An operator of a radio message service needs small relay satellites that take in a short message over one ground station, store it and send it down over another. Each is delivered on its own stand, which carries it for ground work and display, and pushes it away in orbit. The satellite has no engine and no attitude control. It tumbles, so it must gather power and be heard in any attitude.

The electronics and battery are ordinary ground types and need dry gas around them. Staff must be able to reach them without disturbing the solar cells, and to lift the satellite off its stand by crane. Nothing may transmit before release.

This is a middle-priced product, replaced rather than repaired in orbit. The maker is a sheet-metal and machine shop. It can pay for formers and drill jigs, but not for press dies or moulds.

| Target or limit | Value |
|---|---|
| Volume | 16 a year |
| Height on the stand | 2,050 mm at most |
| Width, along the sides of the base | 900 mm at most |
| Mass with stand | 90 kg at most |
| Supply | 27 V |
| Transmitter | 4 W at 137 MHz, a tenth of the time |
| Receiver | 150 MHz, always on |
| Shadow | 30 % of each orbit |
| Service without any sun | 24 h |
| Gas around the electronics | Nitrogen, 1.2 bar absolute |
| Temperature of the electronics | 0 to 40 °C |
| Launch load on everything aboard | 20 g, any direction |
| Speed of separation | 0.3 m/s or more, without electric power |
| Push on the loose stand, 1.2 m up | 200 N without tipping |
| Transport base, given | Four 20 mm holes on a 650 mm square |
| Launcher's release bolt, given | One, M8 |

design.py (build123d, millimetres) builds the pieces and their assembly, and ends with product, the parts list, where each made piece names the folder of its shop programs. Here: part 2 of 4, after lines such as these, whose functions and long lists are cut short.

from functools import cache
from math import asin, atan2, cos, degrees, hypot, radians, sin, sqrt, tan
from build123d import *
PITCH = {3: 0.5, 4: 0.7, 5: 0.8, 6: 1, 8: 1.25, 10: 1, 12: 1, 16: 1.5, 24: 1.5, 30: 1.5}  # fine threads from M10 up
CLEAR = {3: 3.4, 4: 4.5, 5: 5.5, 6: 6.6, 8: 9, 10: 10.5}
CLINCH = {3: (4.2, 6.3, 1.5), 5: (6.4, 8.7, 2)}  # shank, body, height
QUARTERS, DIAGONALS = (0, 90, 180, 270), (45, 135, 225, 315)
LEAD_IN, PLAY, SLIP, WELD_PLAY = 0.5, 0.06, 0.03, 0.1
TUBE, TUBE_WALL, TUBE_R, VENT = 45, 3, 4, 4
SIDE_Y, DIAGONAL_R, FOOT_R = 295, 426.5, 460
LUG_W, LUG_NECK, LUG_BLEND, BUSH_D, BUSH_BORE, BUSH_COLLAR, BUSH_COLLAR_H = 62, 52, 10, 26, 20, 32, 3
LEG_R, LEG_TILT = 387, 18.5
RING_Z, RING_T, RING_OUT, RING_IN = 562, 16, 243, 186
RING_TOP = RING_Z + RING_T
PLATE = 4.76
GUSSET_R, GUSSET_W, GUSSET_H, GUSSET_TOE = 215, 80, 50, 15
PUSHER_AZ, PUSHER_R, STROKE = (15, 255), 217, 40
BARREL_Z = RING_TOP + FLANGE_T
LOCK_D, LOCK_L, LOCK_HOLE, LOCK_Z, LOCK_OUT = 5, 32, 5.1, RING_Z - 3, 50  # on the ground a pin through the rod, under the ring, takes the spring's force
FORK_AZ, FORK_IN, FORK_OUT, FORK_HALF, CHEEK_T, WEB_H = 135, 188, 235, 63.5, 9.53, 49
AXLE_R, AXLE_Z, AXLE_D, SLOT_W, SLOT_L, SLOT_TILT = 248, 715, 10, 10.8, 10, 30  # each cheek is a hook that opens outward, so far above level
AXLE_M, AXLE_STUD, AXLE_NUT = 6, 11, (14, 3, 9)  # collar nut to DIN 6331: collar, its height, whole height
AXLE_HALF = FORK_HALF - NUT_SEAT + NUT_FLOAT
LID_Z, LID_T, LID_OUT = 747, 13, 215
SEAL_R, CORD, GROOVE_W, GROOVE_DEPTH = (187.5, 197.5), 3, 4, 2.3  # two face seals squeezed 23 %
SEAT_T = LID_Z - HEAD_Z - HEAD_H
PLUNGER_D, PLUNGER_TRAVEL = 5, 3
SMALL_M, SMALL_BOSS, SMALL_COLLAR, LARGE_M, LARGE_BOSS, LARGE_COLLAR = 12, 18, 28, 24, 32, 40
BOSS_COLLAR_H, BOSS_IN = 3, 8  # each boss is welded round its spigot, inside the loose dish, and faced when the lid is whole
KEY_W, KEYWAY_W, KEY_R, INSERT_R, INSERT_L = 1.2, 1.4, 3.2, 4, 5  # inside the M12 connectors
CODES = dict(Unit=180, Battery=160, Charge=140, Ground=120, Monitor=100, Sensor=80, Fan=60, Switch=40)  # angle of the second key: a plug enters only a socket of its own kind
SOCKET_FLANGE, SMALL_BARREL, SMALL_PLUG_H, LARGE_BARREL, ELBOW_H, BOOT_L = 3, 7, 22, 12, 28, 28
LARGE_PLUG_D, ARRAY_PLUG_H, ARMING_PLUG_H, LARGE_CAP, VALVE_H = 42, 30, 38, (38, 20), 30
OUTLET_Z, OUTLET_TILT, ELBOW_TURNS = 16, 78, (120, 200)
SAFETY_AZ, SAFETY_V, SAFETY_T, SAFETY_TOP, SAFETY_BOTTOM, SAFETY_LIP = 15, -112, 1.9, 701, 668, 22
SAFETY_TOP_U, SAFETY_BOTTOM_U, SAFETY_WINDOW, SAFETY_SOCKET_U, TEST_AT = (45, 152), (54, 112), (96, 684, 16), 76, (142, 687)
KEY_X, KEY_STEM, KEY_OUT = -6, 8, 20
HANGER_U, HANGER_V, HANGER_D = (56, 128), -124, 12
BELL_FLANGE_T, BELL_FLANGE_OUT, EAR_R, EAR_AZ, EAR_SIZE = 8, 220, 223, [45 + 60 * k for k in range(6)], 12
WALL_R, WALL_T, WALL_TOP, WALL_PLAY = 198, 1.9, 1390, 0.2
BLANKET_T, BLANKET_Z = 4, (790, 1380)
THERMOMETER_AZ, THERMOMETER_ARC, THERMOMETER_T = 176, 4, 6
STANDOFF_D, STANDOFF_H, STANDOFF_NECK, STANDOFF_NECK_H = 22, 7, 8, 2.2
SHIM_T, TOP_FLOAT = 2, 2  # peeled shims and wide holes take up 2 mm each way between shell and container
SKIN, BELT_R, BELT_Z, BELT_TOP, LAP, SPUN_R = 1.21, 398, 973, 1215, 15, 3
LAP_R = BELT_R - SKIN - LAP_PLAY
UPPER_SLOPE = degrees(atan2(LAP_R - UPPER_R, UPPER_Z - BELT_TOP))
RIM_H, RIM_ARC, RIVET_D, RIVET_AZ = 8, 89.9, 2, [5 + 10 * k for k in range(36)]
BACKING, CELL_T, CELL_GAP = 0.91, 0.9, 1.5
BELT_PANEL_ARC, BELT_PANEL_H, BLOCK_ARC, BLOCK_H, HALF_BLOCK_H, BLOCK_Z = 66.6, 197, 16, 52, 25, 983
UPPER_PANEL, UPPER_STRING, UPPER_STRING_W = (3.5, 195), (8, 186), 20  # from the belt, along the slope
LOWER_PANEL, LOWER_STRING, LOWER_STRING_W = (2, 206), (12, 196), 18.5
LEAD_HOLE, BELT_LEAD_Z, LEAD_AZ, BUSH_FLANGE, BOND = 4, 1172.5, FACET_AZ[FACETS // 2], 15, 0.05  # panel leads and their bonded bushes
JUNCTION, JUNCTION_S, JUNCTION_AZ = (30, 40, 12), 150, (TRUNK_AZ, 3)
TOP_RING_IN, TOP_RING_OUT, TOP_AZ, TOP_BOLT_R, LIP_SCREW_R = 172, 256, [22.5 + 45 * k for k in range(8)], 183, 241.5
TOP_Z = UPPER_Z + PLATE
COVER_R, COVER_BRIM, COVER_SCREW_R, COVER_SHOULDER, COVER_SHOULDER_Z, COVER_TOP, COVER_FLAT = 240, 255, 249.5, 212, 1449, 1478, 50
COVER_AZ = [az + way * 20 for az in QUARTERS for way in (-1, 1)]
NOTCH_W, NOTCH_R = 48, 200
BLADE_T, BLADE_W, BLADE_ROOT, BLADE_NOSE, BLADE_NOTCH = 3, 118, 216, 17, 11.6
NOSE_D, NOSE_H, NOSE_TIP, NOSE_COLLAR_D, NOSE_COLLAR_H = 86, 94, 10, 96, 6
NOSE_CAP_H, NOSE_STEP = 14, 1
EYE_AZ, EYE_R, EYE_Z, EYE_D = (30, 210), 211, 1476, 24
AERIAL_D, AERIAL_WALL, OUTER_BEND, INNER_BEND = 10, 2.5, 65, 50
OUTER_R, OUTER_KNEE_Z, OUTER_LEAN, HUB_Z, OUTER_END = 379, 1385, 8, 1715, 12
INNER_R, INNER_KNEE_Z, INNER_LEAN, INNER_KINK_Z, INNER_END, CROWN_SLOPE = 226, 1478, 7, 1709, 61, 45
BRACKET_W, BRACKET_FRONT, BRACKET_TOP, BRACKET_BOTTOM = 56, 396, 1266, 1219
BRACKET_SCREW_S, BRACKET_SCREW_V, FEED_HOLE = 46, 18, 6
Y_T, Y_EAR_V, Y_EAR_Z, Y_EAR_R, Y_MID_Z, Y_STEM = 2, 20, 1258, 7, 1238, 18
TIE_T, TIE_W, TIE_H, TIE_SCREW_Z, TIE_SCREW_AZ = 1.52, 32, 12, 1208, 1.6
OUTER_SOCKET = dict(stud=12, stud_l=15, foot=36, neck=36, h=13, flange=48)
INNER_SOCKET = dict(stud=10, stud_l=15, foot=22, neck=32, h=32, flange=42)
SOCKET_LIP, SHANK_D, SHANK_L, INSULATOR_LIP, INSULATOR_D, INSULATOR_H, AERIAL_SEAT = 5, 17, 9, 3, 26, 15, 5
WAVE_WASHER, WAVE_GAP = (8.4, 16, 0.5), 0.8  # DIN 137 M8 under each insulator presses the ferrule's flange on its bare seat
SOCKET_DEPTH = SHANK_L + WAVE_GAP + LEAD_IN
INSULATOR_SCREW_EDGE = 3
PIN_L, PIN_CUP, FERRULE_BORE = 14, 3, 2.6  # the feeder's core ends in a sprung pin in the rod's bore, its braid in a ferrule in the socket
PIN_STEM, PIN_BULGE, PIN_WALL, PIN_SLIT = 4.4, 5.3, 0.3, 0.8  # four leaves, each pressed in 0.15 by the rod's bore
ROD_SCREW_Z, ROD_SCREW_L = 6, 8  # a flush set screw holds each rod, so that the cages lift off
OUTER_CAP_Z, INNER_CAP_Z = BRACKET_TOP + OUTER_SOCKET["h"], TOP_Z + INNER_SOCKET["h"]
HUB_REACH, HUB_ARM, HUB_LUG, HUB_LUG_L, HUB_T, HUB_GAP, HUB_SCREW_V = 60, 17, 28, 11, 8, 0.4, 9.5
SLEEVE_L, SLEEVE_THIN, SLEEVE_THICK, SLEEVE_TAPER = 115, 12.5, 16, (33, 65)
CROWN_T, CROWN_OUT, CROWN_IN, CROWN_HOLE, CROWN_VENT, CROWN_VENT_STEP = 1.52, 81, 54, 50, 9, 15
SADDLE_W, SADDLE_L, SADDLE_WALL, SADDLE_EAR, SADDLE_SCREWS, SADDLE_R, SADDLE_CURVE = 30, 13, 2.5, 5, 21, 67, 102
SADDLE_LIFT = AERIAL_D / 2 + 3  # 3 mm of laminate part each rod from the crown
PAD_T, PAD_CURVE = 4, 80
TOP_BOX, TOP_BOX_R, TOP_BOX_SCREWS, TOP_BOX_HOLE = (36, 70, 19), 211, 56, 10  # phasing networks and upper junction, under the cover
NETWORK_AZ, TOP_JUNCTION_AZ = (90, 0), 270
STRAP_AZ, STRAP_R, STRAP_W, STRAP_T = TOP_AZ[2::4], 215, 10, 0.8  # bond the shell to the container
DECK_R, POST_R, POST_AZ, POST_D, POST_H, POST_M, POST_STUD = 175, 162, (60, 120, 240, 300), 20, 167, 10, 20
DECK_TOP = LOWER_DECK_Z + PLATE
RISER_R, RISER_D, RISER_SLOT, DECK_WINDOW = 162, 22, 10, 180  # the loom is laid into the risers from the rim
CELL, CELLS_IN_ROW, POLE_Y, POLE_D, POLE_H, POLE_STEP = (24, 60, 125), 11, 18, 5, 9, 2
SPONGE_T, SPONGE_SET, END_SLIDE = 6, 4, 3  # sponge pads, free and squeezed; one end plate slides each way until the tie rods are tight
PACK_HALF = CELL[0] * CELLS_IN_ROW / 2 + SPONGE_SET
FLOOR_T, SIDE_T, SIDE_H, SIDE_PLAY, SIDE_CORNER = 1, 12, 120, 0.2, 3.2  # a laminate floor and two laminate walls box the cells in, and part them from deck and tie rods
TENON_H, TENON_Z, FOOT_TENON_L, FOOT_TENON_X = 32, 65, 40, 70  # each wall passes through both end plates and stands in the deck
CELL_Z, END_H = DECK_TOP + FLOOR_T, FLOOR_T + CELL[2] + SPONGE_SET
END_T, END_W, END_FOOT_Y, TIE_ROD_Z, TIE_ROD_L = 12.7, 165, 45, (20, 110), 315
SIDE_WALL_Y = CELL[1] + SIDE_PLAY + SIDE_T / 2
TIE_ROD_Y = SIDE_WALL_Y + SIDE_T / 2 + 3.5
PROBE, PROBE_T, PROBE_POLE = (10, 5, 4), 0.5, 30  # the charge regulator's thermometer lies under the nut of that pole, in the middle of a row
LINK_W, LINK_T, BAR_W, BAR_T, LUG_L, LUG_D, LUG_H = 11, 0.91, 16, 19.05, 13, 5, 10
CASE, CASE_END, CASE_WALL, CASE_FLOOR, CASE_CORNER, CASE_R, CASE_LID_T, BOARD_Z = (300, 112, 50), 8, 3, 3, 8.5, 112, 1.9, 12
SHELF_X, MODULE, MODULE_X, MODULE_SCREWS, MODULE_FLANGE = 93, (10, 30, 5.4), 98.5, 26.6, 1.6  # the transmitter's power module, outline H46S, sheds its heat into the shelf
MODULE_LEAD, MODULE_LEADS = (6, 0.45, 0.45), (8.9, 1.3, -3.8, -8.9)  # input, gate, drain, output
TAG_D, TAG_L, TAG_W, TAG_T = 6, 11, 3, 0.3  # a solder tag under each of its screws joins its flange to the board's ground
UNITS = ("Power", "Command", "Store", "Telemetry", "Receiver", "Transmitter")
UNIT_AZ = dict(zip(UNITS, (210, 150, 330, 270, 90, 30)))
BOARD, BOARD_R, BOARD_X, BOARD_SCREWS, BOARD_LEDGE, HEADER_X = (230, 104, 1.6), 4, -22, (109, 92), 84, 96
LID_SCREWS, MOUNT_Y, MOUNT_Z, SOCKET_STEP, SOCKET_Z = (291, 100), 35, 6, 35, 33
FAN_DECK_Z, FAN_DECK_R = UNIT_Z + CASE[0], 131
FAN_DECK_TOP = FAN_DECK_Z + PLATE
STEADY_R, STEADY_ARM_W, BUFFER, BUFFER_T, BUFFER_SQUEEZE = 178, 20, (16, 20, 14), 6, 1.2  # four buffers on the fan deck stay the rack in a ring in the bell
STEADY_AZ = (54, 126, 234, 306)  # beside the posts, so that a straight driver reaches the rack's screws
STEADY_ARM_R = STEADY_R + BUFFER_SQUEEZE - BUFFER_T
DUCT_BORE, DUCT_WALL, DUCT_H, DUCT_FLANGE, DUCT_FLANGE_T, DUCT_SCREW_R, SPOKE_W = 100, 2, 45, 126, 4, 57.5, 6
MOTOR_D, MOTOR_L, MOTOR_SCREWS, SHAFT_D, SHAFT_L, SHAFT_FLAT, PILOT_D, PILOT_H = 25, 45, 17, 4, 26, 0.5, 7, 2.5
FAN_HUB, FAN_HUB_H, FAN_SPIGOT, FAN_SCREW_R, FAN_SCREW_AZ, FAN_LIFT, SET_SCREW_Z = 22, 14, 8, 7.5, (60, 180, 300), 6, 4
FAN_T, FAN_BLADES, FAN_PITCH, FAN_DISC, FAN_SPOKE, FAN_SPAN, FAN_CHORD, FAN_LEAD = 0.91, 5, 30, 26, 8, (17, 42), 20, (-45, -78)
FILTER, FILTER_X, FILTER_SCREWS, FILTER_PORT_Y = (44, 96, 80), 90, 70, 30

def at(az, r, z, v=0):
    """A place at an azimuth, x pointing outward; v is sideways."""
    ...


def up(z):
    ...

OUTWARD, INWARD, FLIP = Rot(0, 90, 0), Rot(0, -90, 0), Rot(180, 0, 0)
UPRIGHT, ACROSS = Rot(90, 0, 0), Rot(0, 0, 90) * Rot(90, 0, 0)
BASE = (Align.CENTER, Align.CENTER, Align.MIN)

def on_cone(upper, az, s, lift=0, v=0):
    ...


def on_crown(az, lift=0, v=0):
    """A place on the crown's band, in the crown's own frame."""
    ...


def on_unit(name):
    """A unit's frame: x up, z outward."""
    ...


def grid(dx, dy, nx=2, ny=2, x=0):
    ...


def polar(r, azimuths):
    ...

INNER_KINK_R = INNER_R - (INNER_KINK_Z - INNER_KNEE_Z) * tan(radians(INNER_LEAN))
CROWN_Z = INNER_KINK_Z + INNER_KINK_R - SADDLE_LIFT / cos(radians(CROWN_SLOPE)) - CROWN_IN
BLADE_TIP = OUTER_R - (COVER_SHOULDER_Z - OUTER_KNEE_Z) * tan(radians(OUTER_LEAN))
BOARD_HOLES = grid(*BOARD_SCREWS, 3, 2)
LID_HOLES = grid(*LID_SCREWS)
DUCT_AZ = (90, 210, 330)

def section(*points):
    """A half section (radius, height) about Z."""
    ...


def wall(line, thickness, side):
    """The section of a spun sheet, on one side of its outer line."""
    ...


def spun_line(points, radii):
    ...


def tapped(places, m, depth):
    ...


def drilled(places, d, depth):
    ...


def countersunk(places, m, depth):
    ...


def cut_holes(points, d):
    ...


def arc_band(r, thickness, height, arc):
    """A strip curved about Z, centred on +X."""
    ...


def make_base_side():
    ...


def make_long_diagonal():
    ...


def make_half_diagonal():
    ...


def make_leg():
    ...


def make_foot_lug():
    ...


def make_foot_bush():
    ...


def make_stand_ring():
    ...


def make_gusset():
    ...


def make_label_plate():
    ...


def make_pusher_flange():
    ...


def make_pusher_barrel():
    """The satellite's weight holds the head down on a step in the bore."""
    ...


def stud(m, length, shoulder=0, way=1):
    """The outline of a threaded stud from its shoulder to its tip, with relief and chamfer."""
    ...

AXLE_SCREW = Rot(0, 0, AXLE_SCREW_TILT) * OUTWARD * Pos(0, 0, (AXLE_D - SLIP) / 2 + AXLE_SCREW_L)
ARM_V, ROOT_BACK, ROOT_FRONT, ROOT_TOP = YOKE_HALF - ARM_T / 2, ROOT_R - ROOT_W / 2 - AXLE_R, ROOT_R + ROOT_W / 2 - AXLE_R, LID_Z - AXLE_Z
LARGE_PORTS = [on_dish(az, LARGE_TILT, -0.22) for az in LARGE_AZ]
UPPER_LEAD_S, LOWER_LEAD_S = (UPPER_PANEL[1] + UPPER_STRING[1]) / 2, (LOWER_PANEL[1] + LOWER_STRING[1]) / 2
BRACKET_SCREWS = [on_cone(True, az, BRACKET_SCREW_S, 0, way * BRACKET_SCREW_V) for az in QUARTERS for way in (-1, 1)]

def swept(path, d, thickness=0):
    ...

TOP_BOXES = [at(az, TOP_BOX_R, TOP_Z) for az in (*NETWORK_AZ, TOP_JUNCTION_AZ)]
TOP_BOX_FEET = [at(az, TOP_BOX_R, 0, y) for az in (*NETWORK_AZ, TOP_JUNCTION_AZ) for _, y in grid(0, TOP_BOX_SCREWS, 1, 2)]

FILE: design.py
def make_top_ring():
    with BuildPart() as ring:
        with BuildSketch():
            Circle(TOP_RING_OUT)
            cut_holes([(0, 0)], 2 * TOP_RING_IN)
            cut_holes(polar(TOP_BOLT_R, TOP_AZ), STANDOFF_NECK + 2 * TOP_FLOAT)
            cut_holes(polar(TOP_BOX_R, (*NETWORK_AZ, TOP_JUNCTION_AZ)), TOP_BOX_HOLE)
            cut_holes(TOP_BOX_FEET + polar(STRAP_R, STRAP_AZ), 3)
            cut_holes(polar(EYE_R, EYE_AZ), CLEAR[8])
            cut_holes(polar(INNER_R, DIAGONALS), CLEAR[INNER_SOCKET["stud"]])
            cut_holes(polar(COVER_SCREW_R, COVER_AZ), 3)
        extrude(amount=PLATE)
        countersunk([at(az, LIP_SCREW_R, PLATE) for az in TOP_AZ], 3, PLATE)
    return ring.part


def cover_line():
    shoulder, brim = COVER_SHOULDER_Z - COVER_TOP, TOP_Z + SKIN - COVER_TOP
    return spun_line([(CLEAR[8] / 2, 0), (COVER_FLAT + 50, 0), (COVER_SHOULDER, shoulder), (COVER_R, shoulder), (COVER_R, brim), (COVER_BRIM, brim)], [300, 6, SPUN_R + SKIN, SPUN_R])


def cover_notches():
    """Room for the four inner sockets, widened beside the lifting eyes."""
    with BuildSketch() as notches:
        for az in DIAGONALS:
            extra = 42 if az - 15 in EYE_AZ else 0
            with Locations(at(az, NOTCH_R - extra / 4, 0, -extra / 2)):
                RectangleRounded(80, NOTCH_W + extra, 8, align=(Align.MIN, Align.CENTER))
    return notches.sketch


def make_top_cover():
    with BuildPart() as cover:
        revolve(wall(cover_line(), SKIN, Side.RIGHT), Axis.Z)
        extrude(cover_notches(), 2 * (TOP_Z - COVER_TOP), mode=Mode.SUBTRACT)
        drilled([at(az, COVER_SCREW_R, TOP_Z - COVER_TOP) for az in COVER_AZ], CLEAR[3], 2 * SKIN)
    return cover.part


def make_blade():
    """An insulating stay: its notched tip is lashed to an outer rod."""
    edge = sqrt(COVER_R**2 - (BLADE_W / 2) ** 2)
    with BuildPart() as blade:
        with BuildSketch():
            Polygon((BLADE_ROOT, -BLADE_W / 2), (edge, -BLADE_W / 2), (BLADE_TIP - 2, -BLADE_NOSE / 2), (BLADE_TIP - 2, BLADE_NOSE / 2), (edge, BLADE_W / 2), (BLADE_ROOT, BLADE_W / 2), align=None)
            cut_holes([(BLADE_TIP, 0)], BLADE_NOTCH)
        extrude(amount=BLADE_T)
    return blade.part


def make_nose_cone():
    seam_r, seam_z = (NOSE_TIP + (NOSE_D - NOSE_TIP) * NOSE_CAP_H / NOSE_H) / 2, NOSE_H - NOSE_CAP_H
    with BuildPart() as cone:
        revolve(section((0, 0), (NOSE_D / 2, 0), (seam_r, seam_z), (seam_r - NOSE_STEP, seam_z), (NOSE_TIP / 2, NOSE_H), (0, NOSE_H)), Axis.Z)
        fillet(cone.edges().filter_by(GeomType.CIRCLE).sort_by(Axis.Z)[-1], 4)
        tapped([FLIP], 8, 20)
    return cone.part


def make_nose_collar():
    with BuildPart() as collar:
        revolve(section((CLEAR[8] / 2, 0), (NOSE_COLLAR_D / 2, 0), (NOSE_COLLAR_D / 2, NOSE_COLLAR_H - 2), (NOSE_COLLAR_D / 2 - 2, NOSE_COLLAR_H), (CLEAR[8] / 2, NOSE_COLLAR_H)), Axis.Z)
    return collar.part


BRACKET_ORIGIN = Pos(OUTER_R, 0, BRACKET_TOP)
Y_SCREWS = [(-Y_EAR_V, Y_EAR_Z), (Y_EAR_V, Y_EAR_Z), (0, Y_MID_Z)]


def make_socket_bracket():
    back = lambda z: (LAP_R - (z - BELT_TOP) * tan(radians(UPPER_SLOPE)) - OUTER_R, z - BRACKET_TOP)
    front, own = BRACKET_FRONT - OUTER_R, BRACKET_ORIGIN.inverse()
    with BuildPart() as bracket:
        extrude(section(back(BRACKET_BOTTOM), (front, BRACKET_BOTTOM - BRACKET_TOP), (front, 0), back(BRACKET_TOP)), BRACKET_W / 2, both=True)
        drilled([(0, 0, 0)], OUTER_SOCKET["stud"] - PITCH[OUTER_SOCKET["stud"]], BRACKET_TOP - BRACKET_BOTTOM)
        drilled([(0, 0, 0)], OUTER_SOCKET["stud"], OUTER_SOCKET["stud_l"] + 2)
        tapped([own * p * FLIP for p in BRACKET_SCREWS[:2]], 4, 8)
        tapped([own * Pos(BRACKET_FRONT, v, z) * OUTWARD for v, z in Y_SCREWS], 4, 5)
    return bracket.part


def make_y_plate():
    mid, foot = Y_MID_Z - Y_EAR_Z, BELT_TOP + 1 - Y_EAR_Z
    with BuildPart() as plate:
        with BuildSketch():
            SlotCenterToCenter(2 * Y_EAR_V, 2 * Y_EAR_R)
            Polygon((-Y_STEM / 2, foot), (Y_STEM / 2, foot), (Y_STEM / 2, mid), (Y_EAR_V + 2, -5), (-Y_EAR_V - 2, -5), (-Y_STEM / 2, mid), align=None)
            cut_holes([(v, z - Y_EAR_Z) for v, z in Y_SCREWS], CLEAR[4])
        extrude(amount=Y_T)
    return plate.part


def make_tie_plate():
    with BuildPart() as plate:
        add(arc_band(BELT_R, TIE_T, TIE_H, degrees(TIE_W / BELT_R)))
        drilled([at(way * TIE_SCREW_AZ, BELT_R, TIE_H / 2) * OUTWARD for way in (-1, 1)], CLEAR[3], 2 * TIE_T)
    return plate.part


def insulator_screws(flange, z):
    return [at(az, flange / 2 - INSULATOR_SCREW_EDGE, z) for az in DIAGONALS]


def aerial_socket(size):
    h, lip, seat = size["h"], size["h"] - SOCKET_LIP, size["h"] - SOCKET_DEPTH
    with BuildPart() as socket:
        revolve(section((FEED_HOLE / 2, -size["stud_l"]), *stud(size["stud"], size["stud_l"], 0, -1)[::-1], (size["foot"] / 2, 0), (size["neck"] / 2, lip), (size["flange"] / 2, lip), (size["flange"] / 2, h),
                        (SHANK_D / 2 + LEAD_IN, h), (SHANK_D / 2, h - LEAD_IN), (SHANK_D / 2, seat), (FEED_HOLE / 2, seat)), Axis.Z)
        drilled(insulator_screws(size["flange"], h), 3, SOCKET_LIP)
    return socket.part


def make_outer_socket():
    return aerial_socket(OUTER_SOCKET)


def make_inner_socket():
    return aerial_socket(INNER_SOCKET)


ROD_SCREW = Pos(0, AERIAL_D / 2 + ROD_SCREW_L, ROD_SCREW_Z) * Rot(-90, 0, 0)


def insulator(flange):
    shank, bore = SHANK_D / 2 - 0.05, AERIAL_D / 2 + 0.05
    with BuildPart() as piece:
        revolve(section((FEED_HOLE / 2, -SHANK_L), (shank - LEAD_IN, -SHANK_L), (shank, LEAD_IN - SHANK_L), (shank, 0), (flange / 2, 0), (flange / 2, INSULATOR_LIP), (INSULATOR_D / 2, INSULATOR_LIP),
                        (INSULATOR_D / 2, INSULATOR_H), (bore, INSULATOR_H), (bore, -AERIAL_SEAT), (FEED_HOLE / 2, -AERIAL_SEAT)), Axis.Z)
        fillet(piece.edges().filter_by(GeomType.CIRCLE).group_by(Axis.Z)[-1].sort_by(SortBy.RADIUS)[-1], 6.5)
        drilled([ROD_SCREW], 4, INSULATOR_D / 2)
        drilled(insulator_screws(flange, INSULATOR_LIP), CLEAR[3], INSULATOR_LIP)
    return piece.part


def make_outer_insulator():
    return insulator(OUTER_SOCKET["flange"])


def make_inner_insulator():
    return insulator(INNER_SOCKET["flange"])


def aerial_path(r, z, points, bend):
    with BuildLine() as path:
        FilletPolyline((0, 0, 0), *[(x - r, 0, y - z) for x, y in points], radius=bend)
    return path.wire()


def outer_rod_path():
    corner = OUTER_R - (HUB_Z - OUTER_KNEE_Z) * tan(radians(OUTER_LEAN))
    return aerial_path(OUTER_R, OUTER_CAP_Z - AERIAL_SEAT, [(OUTER_R, OUTER_KNEE_Z), (corner, HUB_Z), (OUTER_END, HUB_Z)], OUTER_BEND)


def inner_rod_path():
    rise = (INNER_KINK_R - INNER_END) * tan(radians(CROWN_SLOPE))
    return aerial_path(INNER_R, INNER_CAP_Z - AERIAL_SEAT, [(INNER_R, INNER_KNEE_Z), (INNER_KINK_R, INNER_KINK_Z), (INNER_END, INNER_KINK_Z + rise)], INNER_BEND)


def make_outer_rod():
    return swept(outer_rod_path(), AERIAL_D, AERIAL_WALL)


def make_inner_rod():
    return swept(inner_rod_path(), AERIAL_D, AERIAL_WALL)


HUB_SCREWS = [at(az, HUB_REACH - HUB_LUG_L / 2, 0, way * HUB_SCREW_V) for az in QUARTERS for way in (-1, 1)]


def make_hub_half():
    """z = 0 is the plane of the rods; the two halves stand apart, so that the screws squeeze the rods."""
    with BuildPart() as hub:
        with BuildSketch(Plane.XY.offset(-HUB_GAP / 2)) as cross:
            with PolarLocations(0, 4):
                Rectangle(HUB_REACH, HUB_ARM, align=(Align.MIN, Align.CENTER))
            with PolarLocations(HUB_REACH - HUB_LUG_L / 2, 4):
                Rectangle(HUB_LUG_L, HUB_LUG)
            fillet(cross.vertices(), 2.5)
            cut_holes(HUB_SCREWS, CLEAR[3])
        extrude(amount=-HUB_T)
        drilled([OUTWARD, UPRIGHT], AERIAL_D, HUB_REACH + 1)
    return hub.part


def make_rod_sleeve():
    bore, thin, thick = AERIAL_D / 2 + 0.05, SLEEVE_THIN / 2, SLEEVE_THICK / 2
    with BuildPart() as sleeve:
        revolve(section((bore, 0), (thin, 0), (thin, SLEEVE_TAPER[0]), (thick, SLEEVE_TAPER[1]), (thick, SLEEVE_L), (bore, SLEEVE_L)), Axis.Z)
    return sleeve.part


def crown_line():
    return spun_line([(CROWN_HOLE, 0), (CROWN_IN, 0), (CROWN_OUT, CROWN_IN - CROWN_OUT)], SPUN_R + CROWN_T)


SADDLE_HOLES = [on_crown(az, 0, way * SADDLE_SCREWS / 2) for az in DIAGONALS for way in (-1, 1)]


def make_crown():
    with BuildPart() as crown:
        revolve(wall(crown_line(), CROWN_T, Side.RIGHT), Axis.Z)
        drilled([on_crown(az + k * CROWN_VENT_STEP) for az in QUARTERS for k in (-1, 0, 1)], CROWN_VENT, 2 * CROWN_T)
        drilled(SADDLE_HOLES, CLEAR[3], 3 * CROWN_T)
    return crown.part


def make_saddle():
    """Drawn about the rod, which is bonded in its eye; its whole foot bears on the crown."""
    eye = AERIAL_D / 2 + SADDLE_WALL
    with BuildPart() as saddle:
        with BuildSketch():
            Circle(eye)
            with Locations((0, SADDLE_EAR - SADDLE_LIFT)):
                Rectangle(SADDLE_W, 2 * SADDLE_EAR, align=(Align.CENTER, Align.MAX))
            cut_holes([(0, -SADDLE_LIFT - SADDLE_CURVE)], 2 * SADDLE_CURVE)
            cut_holes([(0, 0)], AERIAL_D + 2 * BOND)
        extrude(amount=SADDLE_L / 2, both=True)
        drilled([Pos(way * SADDLE_SCREWS / 2, 0, 0) * UPRIGHT for way in (-1, 1)], CLEAR[3], 2 * AERIAL_D)
    return saddle.part


def make_crown_pad():
    with BuildPart() as pad:
        with BuildSketch():
            Rectangle(SADDLE_W, PAD_T, align=(Align.CENTER, Align.MAX))
            with Locations((0, -PAD_CURVE)):
                Circle(PAD_CURVE, mode=Mode.INTERSECT)
        extrude(amount=SADDLE_L / 2, both=True)
        drilled([Pos(way * SADDLE_SCREWS / 2, 0, 0) * UPRIGHT for way in (-1, 1)], CLEAR[3], 2 * PAD_T)
    return pad.part


# ---------------------------------------------------------------- equipment frame, battery, units and fan
END_FEET = grid(2 * PACK_HALF + END_T, 2 * END_FOOT_Y)
BAR_SCREWS = grid(2 * PACK_HALF + END_T, CELL[1])
UNIT_MOUNTS = [at(UNIT_AZ[name], CASE_R + MOUNT_Z, 0, way * MOUNT_Y) for name in UNITS for way in (-1, 1)]
UNIT_FEET = [p * Pos(CASE[2] / 2 - MOUNT_Z, 0, 0) for p in UNIT_MOUNTS]
FILTER_HOLES = grid(2 * FILTER_X, FILTER_SCREWS)


def risers():
    with BuildSketch() as keyholes:
        with PolarLocations(RISER_R, 2):
            Circle(RISER_D / 2)
            Rectangle(RISER_D, RISER_SLOT, align=(Align.MIN, Align.CENTER))
    return keyholes.sketch


def make_lower_deck():
    with BuildPart() as deck:
        with BuildSketch():
            Circle(DECK_R)
            cut_holes(polar(POST_R, POST_AZ), CLEAR[POST_M])
            cut_holes(END_FEET[:2], CLEAR[6])
            with Locations(*END_FEET[2:]):
                SlotCenterToCenter(2 * END_SLIDE, CLEAR[6], mode=Mode.SUBTRACT)
            with Locations(*grid(2 * FOOT_TENON_X, 2 * SIDE_WALL_Y)):
                Rectangle(FOOT_TENON_L + 2 * (SIDE_CORNER + SIDE_PLAY), SIDE_T + 2 * SIDE_PLAY, mode=Mode.SUBTRACT)
            add(risers(), mode=Mode.SUBTRACT)
            cut_holes(grid(0, 230, 1, 2), 80)
        extrude(amount=PLATE)
    return deck.part


def make_upper_deck():
    with BuildPart() as deck:
        with BuildSketch():
            Circle(DECK_R)
            cut_holes([(0, 0)], DECK_WINDOW)
            cut_holes(polar(POST_R, POST_AZ), CLEAR[6])
            add(risers(), mode=Mode.SUBTRACT)
            cut_holes(UNIT_FEET, CLEAR[5])
        extrude(amount=PLATE)
    return deck.part

def make_fan_deck():
    with BuildPart() as deck:
        with BuildSketch():
            Circle(FAN_DECK_R)
            with Locations(*[Rot(0, 0, az) for az in STEADY_AZ]):
                Rectangle(STEADY_ARM_R, STEADY_ARM_W, align=(Align.MIN, Align.CENTER))
            cut_holes([(0, 0)], DUCT_BORE)
            Circle(MOTOR_D / 2 + 3)
            with PolarLocations(DUCT_BORE / 4 + 1, 3, DUCT_AZ[0]):
                Rectangle(DUCT_BORE / 2, SPOKE_W)
            cut_holes([(0, 0)], PILOT_D + 0.4)
            cut_holes(grid(MOTOR_SCREWS, 0, 2, 1), CLEAR[3])
            cut_holes(polar(DUCT_SCREW_R, DUCT_AZ), 3)
            cut_holes(FILTER_HOLES, CLEAR[4])
            cut_holes(UNIT_MOUNTS, CLEAR[5])
            cut_holes([FAN_LEAD], FEED_HOLE)
        extrude(amount=PLATE)
    return deck.part


def make_frame_post():
    with BuildPart() as post:
        revolve(section((0, -POST_STUD), *stud(POST_M, POST_STUD, 0, -1)[::-1], (POST_D / 2, 0), (POST_D / 2, POST_H), (0, POST_H)), Axis.Z)
        tapped([(0, 0, POST_H)], 6, 14)
        drilled([Pos(0, 0, POST_H - 40) * UPRIGHT], 5, POST_D)  # for a tommy bar
    return post.part


def make_end_plate():
    """x across the pack, y up."""
    with BuildPart() as plate:
        Box(END_W, END_H, END_T, align=(Align.CENTER, Align.MIN, Align.CENTER))
        with BuildSketch():
            with Locations(*[(way * SIDE_WALL_Y, TENON_Z) for way in (-1, 1)]):
                SlotCenterToCenter(TENON_H, SIDE_T + 2 * SIDE_PLAY, rotation=90)
        extrude(amount=END_T, both=True, mode=Mode.SUBTRACT)
        drilled([(way * TIE_ROD_Y, z, 0) for way in (-1, 1) for z in TIE_ROD_Z], CLEAR[5], END_T)
        tapped([Pos(way * END_FOOT_Y, 0, 0) * UPRIGHT for way in (-1, 1)], 6, 14)
        tapped([Pos(way * CELL[1] / 2, END_H, 0) * Rot(-90, 0, 0) for way in (-1, 1)], 6, 14)
    return plate.part


def make_side_wall():
    """x along the pack, y up from the deck; its shoulders leave the end plate room to slide."""
    shoulder = PACK_HALF - END_SLIDE - SIDE_CORNER
    with BuildPart() as side:
        with BuildSketch() as outline:
            Rectangle(2 * shoulder, SIDE_H, align=(Align.CENTER, Align.MIN))
            with Locations((0, TENON_Z)):
                Rectangle(2 * (PACK_HALF + END_T), TENON_H)
            with Locations(*grid(2 * FOOT_TENON_X, 0, 2, 1)):
                Rectangle(FOOT_TENON_L, 2 * PLATE)
            fillet(outline.vertices().filter_by(lambda v: abs(v.X) < shoulder + 0.01 and 1 < v.Y < SIDE_H - 1 or abs(v.X) < shoulder - 1 and abs(v.Y) < 0.01), SIDE_CORNER)
        extrude(amount=SIDE_T / 2, both=True)
    return side.part


def make_cell_floor():
    with BuildPart() as floor:
        with BuildSketch():
            RectangleRounded(CELL[0] * CELLS_IN_ROW, 2 * CELL[1], 2)
        extrude(amount=FLOOR_T)
    return floor.part


def make_hold_down_bar():
    with BuildPart() as bar:
        with BuildSketch():
            RectangleRounded(2 * (PACK_HALF + END_T + END_SLIDE), BAR_W, 3)
            cut_holes([(-PACK_HALF - END_T / 2, 0)], CLEAR[6])
            with Locations((PACK_HALF + END_T / 2, 0)):
                SlotCenterToCenter(2 * END_SLIDE, CLEAR[6], mode=Mode.SUBTRACT)
        extrude(amount=BAR_T)
    return bar.part


def make_cell_link():
    with BuildPart() as link:
        with BuildSketch():
            SlotCenterToCenter(CELL[0], LINK_W)
            cut_holes(grid(CELL[0], 0, 2, 1), CLEAR[POLE_D])
        extrude(amount=LINK_T)
    return link.part


CASE_BOSSES = [(x + BOARD_X, y) for x, y in BOARD_HOLES]
MODULE_HOLES = grid(0, MODULE_SCREWS, 1, 2, MODULE_X)
SOCKET_PLACES = [Pos(CASE[0] / 2, k * SOCKET_STEP, SOCKET_Z) * OUTWARD for k in (-1, 0, 1)]


def make_unit_case():
    length, width, depth = CASE
    with BuildPart() as case:
        with BuildSketch():
            RectangleRounded(length, width, 3)
        extrude(amount=depth)
        with BuildSketch(Plane.XY.offset(BOARD_Z)):
            RectangleRounded(length - 2 * CASE_END, width - 2 * CASE_WALL, CASE_CORNER)
        extrude(amount=depth, mode=Mode.SUBTRACT)
        with BuildSketch(Plane.XY.offset(CASE_FLOOR)):  # room for the leads between the ledges that carry the board
            with Locations((SHELF_X, 0)):
                RectangleRounded(SHELF_X + length / 2 - CASE_END - CASE_WALL, BOARD_LEDGE, CASE_CORNER, align=(Align.MAX, Align.CENTER))
        extrude(amount=depth, mode=Mode.SUBTRACT)
        tapped([(x, y, BOARD_Z) for x, y in CASE_BOSSES + MODULE_HOLES], 3, 7.5)
        tapped([(x, y, depth) for x, y in LID_HOLES], 3, 8)
        tapped([Pos(length / 2, way * MOUNT_Y, MOUNT_Z) * OUTWARD for way in (-1, 1)], 5, 9)
        drilled([Pos(-length / 2, way * MOUNT_Y, depth / 2) * INWARD for way in (-1, 1)], 5, CASE_END + 1)
        drilled(SOCKET_PLACES, SMALL_M, CASE_END + 1)
    return case.part


def make_unit_lid():
    with BuildPart() as lid:
        with BuildSketch():
            RectangleRounded(*CASE[:2], 3)
            cut_holes(LID_HOLES, CLEAR[3])
        extrude(amount=CASE_LID_T)
    return lid.part


def make_board():
    """The six circuit boards share one outline."""
    with BuildPart() as board:
        with BuildSketch():
            RectangleRounded(*BOARD[:2], BOARD_R)
            cut_holes(BOARD_HOLES, 3.2)
        extrude(amount=BOARD[2])
    return board.part


def make_fan_duct():
    bore = DUCT_BORE / 2
    with BuildPart() as duct:
        revolve(section((bore, 0), (DUCT_FLANGE / 2, 0), (DUCT_FLANGE / 2, DUCT_FLANGE_T), (bore + DUCT_WALL, DUCT_FLANGE_T), (bore + DUCT_WALL, DUCT_H), (bore, DUCT_H)), Axis.Z)
        drilled(polar(DUCT_SCREW_R, DUCT_AZ), CLEAR[3], DUCT_FLANGE_T)
    return duct.part


def make_fan_hub():
    bore, spigot = SHAFT_D / 2, FAN_SPIGOT / 2 - 0.1
    with BuildPart() as hub:
        revolve(section((bore, 0), (FAN_HUB / 2, 0), (FAN_HUB / 2, FAN_HUB_H), (spigot, FAN_HUB_H), (spigot, FAN_HUB_H + 2), (bore, FAN_HUB_H + 2)), Axis.Z)
        tapped([at(az, FAN_SCREW_R, FAN_HUB_H) for az in FAN_SCREW_AZ], 3, 7)
        drilled([Pos(FAN_HUB / 2, 0, SET_SCREW_Z) * OUTWARD], 3, FAN_HUB / 2)
    return hub.part


def fan_star():
    """The flat middle of the impeller, with a spoke for each blade."""
    with BuildSketch() as star:
        Circle(FAN_DISC / 2)
        with PolarLocations(0, FAN_BLADES):
            Rectangle(FAN_SPAN[1], FAN_SPOKE, align=(Align.MIN, Align.CENTER))
        cut_holes([(0, 0)], FAN_SPIGOT)
        cut_holes(polar(FAN_SCREW_R, FAN_SCREW_AZ), CLEAR[3])
    return star.sketch


def make_impeller():
    with BuildLine() as line:
        crease = JernArc((FAN_SPOKE / 2, 0), (1, 0), 2 * FAN_T, FAN_PITCH)
        PolarLine(crease @ 1, FAN_CHORD, FAN_PITCH)
    with BuildPart() as impeller:
        extrude(fan_star(), FAN_T)
        for k in range(FAN_BLADES):
            with BuildSketch(Plane.YZ.rotated((0, 0, 360 * k / FAN_BLADES)).offset(FAN_SPAN[0])):
                add(Face(line.wire().offset_2d(FAN_T, side=Side.LEFT, closed=True)))
            extrude(amount=FAN_SPAN[1] - FAN_SPAN[0], dir=polar(1, [360 * k / FAN_BLADES])[0])
    return impeller.part


# ---------------------------------------------------------------- bought parts
def turned(*points):
    with BuildPart() as piece:
        revolve(section(*points), Axis.Z)
    return piece.part


def hexagon(across, z):
    with BuildSketch(Plane.XY.offset(z)) as sketch:
        RegularPolygon(across / 2, 6, major_radius=False)
    return sketch.sketch


def shank(m, length):
    return [(0, -length), (m * 0.4, -length), (m / 2, m * 0.1 - length)]


@cache
def make_cap_screw(m, length):
    head, key = {3: (5.5, 2.5), 4: (7, 3), 5: (8.5, 4), 6: (10, 5), 8: (13, 6)}[m]
    with BuildPart() as screw:
        revolve(section(*shank(m, length), (m / 2, 0), (head / 2, 0), (head / 2, 0.9 * m), (head / 2 - 0.1 * m, m), (0, m)), Axis.Z)
        extrude(hexagon(key, m), -0.55 * m, mode=Mode.SUBTRACT)
    return screw.part


@cache
def make_pan_screw(m, length):
    head, height = {3: (5.6, 2.4), 4: (8, 3.1)}[m]
    with BuildPart() as screw:
        revolve(section(*shank(m, length), (m / 2, 0), (head / 2, 0), (head / 2, 0.45 * height), (0.3 * head, height), (0, height)), Axis.Z)
        with Locations(Pos(0, 0, height), Pos(0, 0, height) * Rot(0, 0, 90)):
            Box(m, 0.2 * m, height, mode=Mode.SUBTRACT)
    return screw.part


@cache
def make_flat_screw(m, length):
    with BuildPart() as screw:
        revolve(section(*shank(m, length), (m / 2, -0.62 * m), (1.12 * m, 0), (0, 0)), Axis.Z)
        extrude(hexagon({3: 2, 4: 2.5, 6: 4}[m], 0), -0.4 * m, mode=Mode.SUBTRACT)
    return screw.part


def make_set_screw(m, length):
    with BuildPart() as screw:
        revolve(section(*shank(m, length), (m / 2, 0), (0, 0)), Axis.Z)
        extrude(hexagon(m / 2, 0), -0.5 * m, mode=Mode.SUBTRACT)
    return screw.part


NUT = {3: (5.5, 2.4), 5: (8, 4.7), 6: (10, 5.2), 8: (13, 6.8), 10: (16, 8.4)}


def make_hex_bolt(m, length):
    with BuildPart() as bolt:
        revolve(section(*shank(m, length), (m / 2, 0), (0, 0)), Axis.Z)
        extrude(hexagon(NUT[m][0], 0), 0.7 * m)
    return bolt.part


@cache
def make_nut(m):
    with BuildPart() as nut:
        extrude(hexagon(NUT[m][0], 0), NUT[m][1])
        Hole(m / 2)
    return nut.part


@cache
def make_clinch_nut(m):
    neck, body, height = CLINCH[m]
    return turned((m / 2, -0.9), (neck / 2, -0.9), (neck / 2, 0), (body / 2, 0), (body / 2, height), (m / 2, height))


RIVET_GRIP = BELT_R + SKIN - LAP_R + SKIN


def make_rivet():
    r, head, height = RIVET_D / 2, 0.875 * RIVET_D, 0.6 * RIVET_D
    return turned((0, -RIVET_GRIP - height), (r, -RIVET_GRIP - 0.8 * height), (head, -RIVET_GRIP), (r, -RIVET_GRIP), (r, 0), (head, 0), (r, 0.8 * height), (0, height))


def make_collar_nut():
    collar, collar_h, height = AXLE_NUT
    with BuildPart() as nut:
        Cylinder(collar / 2, collar_h, align=BASE)
        extrude(hexagon(NUT[AXLE_M][0], 0), height)
        Hole(AXLE_M / 2)
    return nut.part


def make_lock_pin():
    r = LOCK_D / 2
    return turned((0, 0), (r - LEAD_IN, 0), (r, LEAD_IN), (r, LOCK_L - LEAD_IN), (r - LEAD_IN, LOCK_L), (0, LOCK_L))


def make_wave_washer():
    bore, outside, thickness = WAVE_WASHER
    return turned((bore / 2, 0), (outside / 2, 0), (outside / 2, thickness), (bore / 2, thickness))


def make_tie_rod():
    return turned((0, -TIE_ROD_L), (2.5, -TIE_ROD_L), (2.5, 0), (0, 0))


def make_seal(r):
    with BuildPart() as seal:
        Torus(r, CORD / 2)
    return seal.part


def keys(code, width, z):
    """The main key of an M12 connector, and the second one of that code."""
    with BuildSketch(Plane.XY.offset(z)) as sketch:
        with Locations(*[at(az, KEY_R - (width - KEY_W) / 2, 0) for az in (0, CODES.get(code, 0))]):
            Rectangle(width, width, align=(Align.MIN, Align.CENTER))
    return sketch.sketch


def make_small_socket(code=None):
    """M12x1 at both ends: one into its boss or wall, one for the plug."""
    top = SOCKET_FLANGE + SMALL_BARREL
    with BuildPart() as socket:
        revolve(section((0, -10), (SMALL_M / 2, -10), (SMALL_M / 2, 0), (12, 0), (12, SOCKET_FLANGE), (SMALL_M / 2, SOCKET_FLANGE), (SMALL_M / 2, top),
                        (INSERT_R, top), (INSERT_R, top - INSERT_L), (0, top - INSERT_L)), Axis.Z)
        extrude(keys(code, KEY_W, top), -INSERT_L)
    return socket.part


def make_small_plug(code=None):
    with BuildPart() as plug:
        revolve(section((SMALL_M / 2, 0), (8.5, 0), (8.5, 11), (6, 13), (5, SMALL_PLUG_H), (0, SMALL_PLUG_H), (0, SMALL_BARREL), (SMALL_M / 2, SMALL_BARREL)), Axis.Z)
        if code:
            with BuildSketch(Plane.XY.offset(SMALL_BARREL)):
                Circle(INSERT_R - (KEYWAY_W - KEY_W) / 2)
                add(keys(code, KEYWAY_W, 0), mode=Mode.SUBTRACT)
            extrude(amount=LEAD_IN - INSERT_L)
    return plug.part


def make_small_cap():
    return turned((SMALL_M / 2, 0), (7.5, 0), (7.5, SMALL_BARREL + 1), (6.5, SMALL_BARREL + 2), (0, SMALL_BARREL + 2), (0, SMALL_BARREL), (SMALL_M / 2, SMALL_BARREL))


def make_large_socket():
    top = SOCKET_FLANGE + LARGE_BARREL
    with BuildPart() as socket:
        revolve(section((0, -10), (LARGE_M / 2, -10), (LARGE_M / 2, 0), (19, 0), (19, SOCKET_FLANGE), (15, SOCKET_FLANGE), (15, top), (12, top), (12, top - 8), (0, top - 8)), Axis.Z)
        with Locations((11.5, 0, top - 8)):
            Box(2, 2, 8, align=BASE)  # key
    return socket.part


def coupling_nut(d, height):
    with BuildPart() as nut:
        revolve(section((15, 0), (d / 2, 0), (d / 2, height - 2), (d / 2 - 2, height), (0, height), (0, LARGE_BARREL), (15, LARGE_BARREL)), Axis.Z)
        with PolarLocations(d / 2 + 1, 12):
            Cylinder(2, height, align=BASE, mode=Mode.SUBTRACT)  # grip flutes
    return nut.part


OUTLET = Pos(0, 0, OUTLET_Z) * Rot(0, OUTLET_TILT, 0)


def make_elbow():
    with BuildPart() as elbow:
        Cylinder(14, ELBOW_H, align=BASE)
        fillet(elbow.edges().sort_by(Axis.Z)[-1], 7)
        with Locations(OUTLET):
            Cylinder(5.5, 25.8, align=BASE)
    return elbow.part


def make_boot():
    return turned((5.5, 0), (7.5, 0), (7.5, 14), (5, BOOT_L), (3.2, BOOT_L), (3.2, 10), (5.5, 10))


def make_fill_valve():
    with BuildPart() as valve:
        revolve(section((0, -10), (SMALL_M / 2, -10), (SMALL_M / 2, 0), (13, 0), (13, 3), (5, 3), (5, VALVE_H - 1), (4, VALVE_H), (0, VALVE_H)), Axis.Z)
        extrude(hexagon(17, 3), 7)
        extrude(hexagon(13, VALVE_H - 10), 7)
    return valve.part


def make_pressure_sensor():
    with BuildPart() as sensor:
        revolve(section((0, -28), (5, -28), (5, -10), (SMALL_M / 2, -10), (SMALL_M / 2, 0), (0, 0)), Axis.Z)
        extrude(hexagon(19, 0), 3)
    return sensor.part


def make_switch_body():
    stem, head = PLUNGER_D / 2 + 0.05, PLUNGER_D / 2 + 1.05
    return turned((stem, 0), (SMALL_M / 2, 0), (SMALL_M / 2, LID_T), (0, LID_T), (0, 8.5), (head, 8.5), (head, 6 - PLUNGER_TRAVEL), (stem, 6 - PLUNGER_TRAVEL))


def make_switch_plunger():
    r = PLUNGER_D / 2
    return turned((0, -SEAT_T), (r - 0.5, -SEAT_T), (r, 0.5 - SEAT_T), (r, 6), (r + 1, 6), (r + 1, 8), (0, 8))


def make_safety_socket():
    with BuildPart() as socket:
        with BuildSketch(Plane.XZ):
            Trapezoid(46, 11, 65, rotation=180, align=(Align.CENTER, Align.MIN))
        extrude(amount=SAFETY_LIP / 2, both=True)
        with Locations((0, -SAFETY_LIP / 2, -5.5)):
            Box(32, 10, 6, mode=Mode.SUBTRACT)
        Cylinder(4, 11, align=BASE)
        drilled([(KEY_X, 0, -11)], KEY_STEM + PLAY, KEY_STEM + LEAD_IN)
    return socket.part


def make_safety_key():
    stem = KEY_STEM / 2
    return turned((0, -4), (10, -4), (12, -2), (12, 0), (stem, 0), (stem, KEY_STEM - LEAD_IN), (stem - LEAD_IN, KEY_STEM), (0, KEY_STEM))


def make_test_socket():
    return turned((0, -11), (4, -11), (4, 0), (8, 0), (8, SOCKET_FLANGE), (SMALL_M / 2, SOCKET_FLANGE), (SMALL_M / 2, SOCKET_FLANGE + SMALL_BARREL), (0, SOCKET_FLANGE + SMALL_BARREL))


TOP_BOX_JACK = Pos(-TOP_BOX[0] / 2, 0, TOP_BOX[2] / 2) * INWARD


def make_top_box():
    """A phasing network or the upper junction: one jack toward the axis, four leads through its floor."""
    with BuildPart() as box:
        Box(*TOP_BOX, align=BASE)
        drilled(grid(0, TOP_BOX_SCREWS, 1, 2), CLEAR[3], TOP_BOX[2])
        with Locations(TOP_BOX_JACK):
            Cylinder(SMALL_M / 2, SMALL_BARREL, align=BASE)
    return box.part


def make_shim():
    return turned((CLEAR[5] / 2, 0), (STANDOFF_D / 2, 0), (STANDOFF_D / 2, SHIM_T), (CLEAR[5] / 2, SHIM_T))


def make_bonding_strap():
    """From under a top standoff's screw down to the top ring."""
    step, foot, end = STANDOFF_D / 2 + 2, STRAP_R - TOP_BOLT_R - STRAP_W, STRAP_R - TOP_BOLT_R
    underside = [(-STRAP_W / 2, STANDOFF_H), (step, STANDOFF_H), (foot, 0), (end + STRAP_W / 2, 0)]
    with BuildPart() as strap:
        extrude(section(*underside, *[(x, z + STRAP_T) for x, z in underside[::-1]]), STRAP_W / 2, both=True)
        drilled([(0, 0, STANDOFF_H)], CLEAR[5], 2 * STRAP_T)
        drilled([(end, 0, 0)], CLEAR[3], 2 * STRAP_T)
    return strap.part


def make_feed_pin():
    cup, leaf = FEED_HOLE / 2 - BOND, [(PIN_STEM / 2, 0), (PIN_STEM / 2, PIN_L - 6), (PIN_BULGE / 2, PIN_L - 3), (PIN_STEM / 2, PIN_L)]
    with BuildPart() as pin:
        revolve(section((0, -PIN_CUP), (cup, -PIN_CUP), (cup, 0), *leaf, *[(r - PIN_WALL, z) for r, z in leaf[::-1]], (0, 0)), Axis.Z)
        with Locations(up(1), up(1) * Rot(0, 0, 90)):
            Box(2 * PIN_BULGE, PIN_SLIT, PIN_L, align=BASE, mode=Mode.SUBTRACT)
    return pin.part


def make_buffer():
    """Grips the end of an arm of the fan deck; its sloping top leads the steady ring on."""
    back, low, top = BUFFER_T - BUFFER[0], (PLATE - BUFFER[2]) / 2, (PLATE + BUFFER[2]) / 2
    with BuildPart() as buffer:
        extrude(section((back, low), (BUFFER_T, low), (BUFFER_T, PLATE), (BUFFER_T / 2, top), (back, top), (back, PLATE), (0, PLATE), (0, 0), (back, 0)), BUFFER[1] / 2, both=True)
    return buffer.part


def make_sponge(length, width):
    with BuildPart() as sponge:
        Box(length, width, SPONGE_T, align=BASE)
    return sponge.part


def make_power_module():
    with BuildPart() as module:
        Box(*MODULE[:2], MODULE_FLANGE, align=BASE)
        Box(MODULE[0], MODULE_SCREWS - 2 * CLEAR[3], MODULE[2], align=BASE)
        drilled(grid(0, MODULE_SCREWS, 1, 2), 3.1, MODULE[2])
        with Locations(*[(-MODULE[0] / 2, y, BOARD[2]) for y in MODULE_LEADS]):
            Box(*MODULE_LEAD, align=(Align.MAX, Align.CENTER, Align.MIN))
    return module.part


def make_solder_tag():
    with BuildPart() as tag:
        with BuildSketch():
            Circle(TAG_D / 2)
            Rectangle(TAG_L, TAG_W, align=(Align.MAX, Align.CENTER))
            cut_holes([(0, 0)], 3.2)
        extrude(amount=TAG_T)
    return tag.part


def make_blanket():
    return turned((WALL_R, 0), (WALL_R + BLANKET_T, 0), (WALL_R + BLANKET_T, BLANKET_Z[1] - BLANKET_Z[0]), (WALL_R, BLANKET_Z[1] - BLANKET_Z[0]))


def make_grommet(bore, hole, sheet):
    lip, r = hole / 2 + 1, hole / 2
    return turned((bore / 2, -1.5), (lip, -1.5), (lip, 0), (r, 0), (r, sheet), (lip, sheet), (lip, sheet + 1.5), (bore / 2, sheet + 1.5))


def make_bush(bore, hole, length):
    """A sleeve for a cable, hanging from its flange."""
    r = hole / 2 - 0.05
    return turned((bore / 2, -length), (r, -length), (r, 0), (BUSH_FLANGE / 2, 0), (BUSH_FLANGE / 2, LEAD_IN), (bore / 2, LEAD_IN))


def make_ferrule(size):
    return make_bush(FERRULE_BORE, FEED_HOLE, size["h"] - SOCKET_DEPTH + size["stud_l"])


def make_battery_fuse():
    with BuildPart() as fuse:
        add(make_cell_link())
        Box(LINK_W, LINK_W + 1, 6, align=BASE)
    return fuse.part


def make_pole_lug():
    with BuildPart() as lug:
        with BuildSketch():
            SlotCenterPoint((LUG_L / 2, 0), (LUG_L, 0), LINK_W)
            cut_holes([(0, 0)], CLEAR[POLE_D])
        extrude(amount=LINK_T)
        with Locations((LUG_L, 0)):
            Cylinder(LUG_D / 2, LUG_H, align=BASE)
        with Locations((CELL[1] / 2 - POLE_Y + 0.1, 0)):
            Box(LINK_T, LINK_W - 2, POLE_STEP + 3, align=(Align.MIN, Align.CENTER, Align.MAX))  # tab over the cell's edge
    return lug.part


def make_thermometer():
    return arc_band(BELL_FLANGE_OUT, THERMOMETER_T, BELL_FLANGE_T, THERMOMETER_ARC)


def make_battery_thermometer():
    with BuildPart() as probe:
        with BuildSketch():
            SlotCenterPoint((LUG_L / 2, 0), (LUG_L, 0), LINK_W - 1)
            cut_holes([(0, 0)], CLEAR[POLE_D])
        extrude(amount=PROBE_T)
        with Locations((LUG_L, 0)):
            Box(*PROBE, align=BASE)
    return probe.part


def make_junction_block():
    with BuildPart() as block:
        Box(*JUNCTION, align=BASE)
    return block.part


def make_lifting_eye():
    height = EYE_Z - TOP_Z
    with BuildPart() as eye:
        revolve(section(*shank(8, 13), (4, 0), (10, 0), (10, 18), (4, 24), (3, height - EYE_D / 2 + 2), (0, height - EYE_D / 2 + 2)), Axis.Z)
        with Locations(Pos(0, 0, height) * UPRIGHT):
            Torus(EYE_D / 2 - 2.5, 2.5)
    return eye.part


def make_battery_cell():
    with BuildPart() as cell:
        with BuildSketch():
            RectangleRounded(*CELL[:2], 2)
        extrude(amount=CELL[2])
        with Locations(*[(0, way * POLE_Y, CELL[2]) for way in (-1, 1)]):
            Cylinder(POLE_D / 2 + 2, POLE_STEP, align=BASE)
            Cylinder(POLE_D / 2, POLE_H, align=BASE)
    return cell.part


def make_antenna_filter():
    with BuildPart() as box:
        Box(*FILTER, align=BASE)
        drilled(grid(0, FILTER_SCREWS, 1, 2), 4, 10)
        with Locations(*[(0, way * FILTER_PORT_Y, FILTER[2]) for way in (-1, 1)]):
            Cylinder(SMALL_M / 2, SMALL_BARREL, align=BASE)
    return box.part


def make_fan_motor():
    with BuildPart() as motor:
        revolve(section((0, -MOTOR_L), (MOTOR_D / 2, -MOTOR_L), (MOTOR_D / 2, 0), (PILOT_D / 2, 0), (PILOT_D / 2, PILOT_H), (SHAFT_D / 2 + 0.02, PILOT_H), (SHAFT_D / 2 + 0.02, -8), (9.5, -8), (9.5, 4 - MOTOR_L), (0, 4 - MOTOR_L)), Axis.Z)
        drilled(grid(MOTOR_SCREWS, 0, 2, 1), 3, 7)
    return motor.part


def make_fan_rotor():
    shaft = (SHAFT_D - 0.03) / 2
    with BuildPart() as rotor:
        revolve(section((0, 4.1 - MOTOR_L), (9, 4.1 - MOTOR_L), (9, -8.1), (shaft, -8.1), (shaft, SHAFT_L), (0, SHAFT_L)), Axis.Z)
        with Locations((SHAFT_D / 2 - SHAFT_FLAT, 0, 10)):
            Box(SHAFT_D, SHAFT_D, SHAFT_L, align=(Align.MIN, Align.CENTER, Align.MIN), mode=Mode.SUBTRACT)
    return rotor.part


# ---------------------------------------------------------------- where the copies stand
def each(make, places):
    return [place * make for place in places]


AXLE = at(FORK_AZ, AXLE_R, AXLE_Z)
AXLE_ENDS = [AXLE * Pos(0, way * AXLE_HALF, 0) * Rot(-90 * way, 0, 0) for way in (-1, 1)]
LOCKS = [at(az, PUSHER_R - LOCK_L / 2, LOCK_Z) * OUTWARD for az in PUSHER_AZ]
SAFETY = at(SAFETY_AZ, 0, SAFETY_BOTTOM, SAFETY_V + SAFETY_T) * UPRIGHT
SAFETY_SOCKET = at(SAFETY_AZ, SAFETY_SOCKET_U, SAFETY_BOTTOM, SAFETY_V + SAFETY_LIP / 2 + 2)
TEST_SOCKET = at(SAFETY_AZ, *TEST_AT, SAFETY_V) * UPRIGHT
SAFETY_KEY, WINDOW = SAFETY_SOCKET * Pos(KEY_X, 0, -11), at(SAFETY_AZ, *SAFETY_WINDOW[:2], SAFETY_V) * UPRIGHT
HANGERS = [at(SAFETY_AZ, u, SAFETY_TOP, HANGER_V) * Rot(0, 0, degrees(atan2(HANGER_V, u))) for u in HANGER_U]
SEATED, MATED = up(BOSS_COLLAR_H), up(BOSS_COLLAR_H + SOCKET_FLANGE)
ELBOWS = [p * MATED * up(h) * Rot(0, 0, turn) for p, h, turn in zip(LARGE_PORTS, (ARRAY_PLUG_H, ARMING_PLUG_H), ELBOW_TURNS)]
BOOTS = [p * OUTLET * up(15.8) for p in ELBOWS]
JUNCTIONS = [on_cone(False, az, JUNCTION_S, -SKIN - 0.55) * FLIP for az in JUNCTION_AZ]
CROWN = up(CROWN_Z)
ON_ROD = Rot(0, 0, 90) * UPRIGHT
CELL_X = [x for x, _ in grid(CELL[0], 0, CELLS_IN_ROW, 1)]
LINK_Z = CELL_Z + CELL[2] + POLE_STEP
LINKS = [Pos(x + CELL[0] / 2, way * (CELL[1] / 2 + (POLE_Y if k % 2 else -POLE_Y)), LINK_Z) for way in (-1, 1) for k, x in enumerate(CELL_X[:-1])] + [Pos(CELL_X[-1], 0, LINK_Z) * Rot(0, 0, 90)]
END_POLES = [Pos(CELL_X[0], way * (CELL[1] / 2 + POLE_Y), LINK_Z) * Rot(0, 0, 90 * way) for way in (-1, 1)]
POLES = [p * Pos(x, 0, LINK_T) for p in LINKS for x, _ in grid(CELL[0], 0, 2, 1)] + [p * up(LINK_T) for p in END_POLES]
BATTERY_PROBE = POLES[PROBE_POLE] * Rot(0, 0, 90)
TIE_RODS = [Pos(0, way * TIE_ROD_Y, DECK_TOP + z) for way in (-1, 1) for z in TIE_ROD_Z]
AXLE_SCREWS = [AXLE * Pos(0, way * ARM_V, 0) * UPRIGHT * AXLE_SCREW for way in (-1, 1)]
ROD_SCREWS = [at(az, OUTER_R, OUTER_CAP_Z) * ROD_SCREW for az in QUARTERS] + [at(az, INNER_R, INNER_CAP_Z) * ROD_SCREW for az in DIAGONALS]
LEAD_BUSHES = [at(az, BELT_R - SKIN - BOND, BELT_LEAD_Z) * INWARD for az in QUARTERS] + [on_cone(upper, az + LEAD_AZ, s, -SKIN - BOND) * FLIP for upper, s in ((False, LOWER_LEAD_S), (True, UPPER_LEAD_S)) for az in DIAGONALS]
RADIO = ("Receiver", "Transmitter")
OWN_PORTS = dict(Battery=("Power", 0), Charge=("Power", 1), Ground=("Command", 1), Monitor=("Store", 1), Sensor=("Telemetry", 1), Fan=("Telemetry", 2))
BUS_PORTS = [(name, k) for name in UNITS for k in (0, 2) if (name, k) not in OWN_PORTS.values()]  # all wired alike
COAX_PORTS = [on_unit(name) * SOCKET_PLACES[1] for name in RADIO]
TOP_JACKS = [p * TOP_BOX_JACK for p in TOP_BOXES]
FERRULES = [at(az, OUTER_R, OUTER_CAP_Z - SOCKET_DEPTH) for az in QUARTERS] + [at(az, INNER_R, INNER_CAP_Z - SOCKET_DEPTH) for az in DIAGONALS]
ROD_FEET = [at(az, OUTER_R, OUTER_CAP_Z - AERIAL_SEAT) for az in QUARTERS] + [at(az, INNER_R, INNER_CAP_Z - AERIAL_SEAT) for az in DIAGONALS]
FILTER_PORTS = [Pos(x, y, FAN_DECK_TOP + FILTER[2]) for x, y in grid(2 * FILTER_X, 2 * FILTER_PORT_Y)]

BLOCK_AZ = [BLOCK_ARC * k for k in (-1.5, -0.5, 0.5, 1.5)]
BLOCK_ROWS = [BLOCK_Z + k * (BLOCK_H + CELL_GAP) for k in range(4)]


def ports(code, lift=0):
    """The places on the units of the connectors of that code."""
    return [on_unit(name) * SOCKET_PLACES[k] * up(lift) for name, k in ([OWN_PORTS[code]] if code in OWN_PORTS else BUS_PORTS)]


def strings(upper, azimuths, sideways=(0,)):
    span = UPPER_STRING if upper else LOWER_STRING
    return [on_cone(upper, az + step, sum(span) / 2, BACKING, v) for az in DIAGONALS for step in azimuths for v in sideways]


if __name__ == "__main__":
    assembly = Compound(children=[
        *each(make_stand_ring(), [up(RING_Z)]),  # Stand ring
        *each(make_long_diagonal(), [at(FORK_AZ, 0, TUBE / 2)]),  # Long diagonal
        *each(make_half_diagonal(), [at(FORK_AZ + turn, 0, TUBE / 2) for turn in (-90, 90)]),  # Half diagonal
        *each(make_base_side(), [at(az, 0, TUBE / 2, -SIDE_Y) for az in QUARTERS]),  # Base side
        *each(make_foot_lug(), [at(az, FOOT_R, 0) for az in DIAGONALS]),  # Foot lug
        *each(make_foot_bush(), [at(az, FOOT_R, TUBE) for az in DIAGONALS]),  # Foot bush
        *each(make_set_screw(6, 16), [at(az, FOOT_R, TUBE / 2, -(BUSH_D - PLAY) / 2 - 16) * UPRIGHT for az in DIAGONALS]),  # Bush screw
        *each(make_leg(), [at(az, LEG_R, TUBE) * Rot(0, -LEG_TILT, 0) for az in DIAGONALS]),  # Leg
        *each(make_gusset(), [at(az, GUSSET_R + PLATE / 2, RING_Z) * Rot(0, 0, turn) * Pos(TUBE / 2, 0, 0) * UPRIGHT for az in DIAGONALS for turn in (-90, 90)]),  # Gusset
        *each(make_label_plate(), [Pos(-SIDE_Y, 0, TUBE)]),  # Label plate
        *each(make_pusher_flange(), [at(az, PUSHER_R, RING_TOP) for az in PUSHER_AZ]),  # Pusher flange
        *each(make_pusher_barrel(), [at(az, PUSHER_R, BARREL_Z) for az in PUSHER_AZ]),  # Pusher barrel
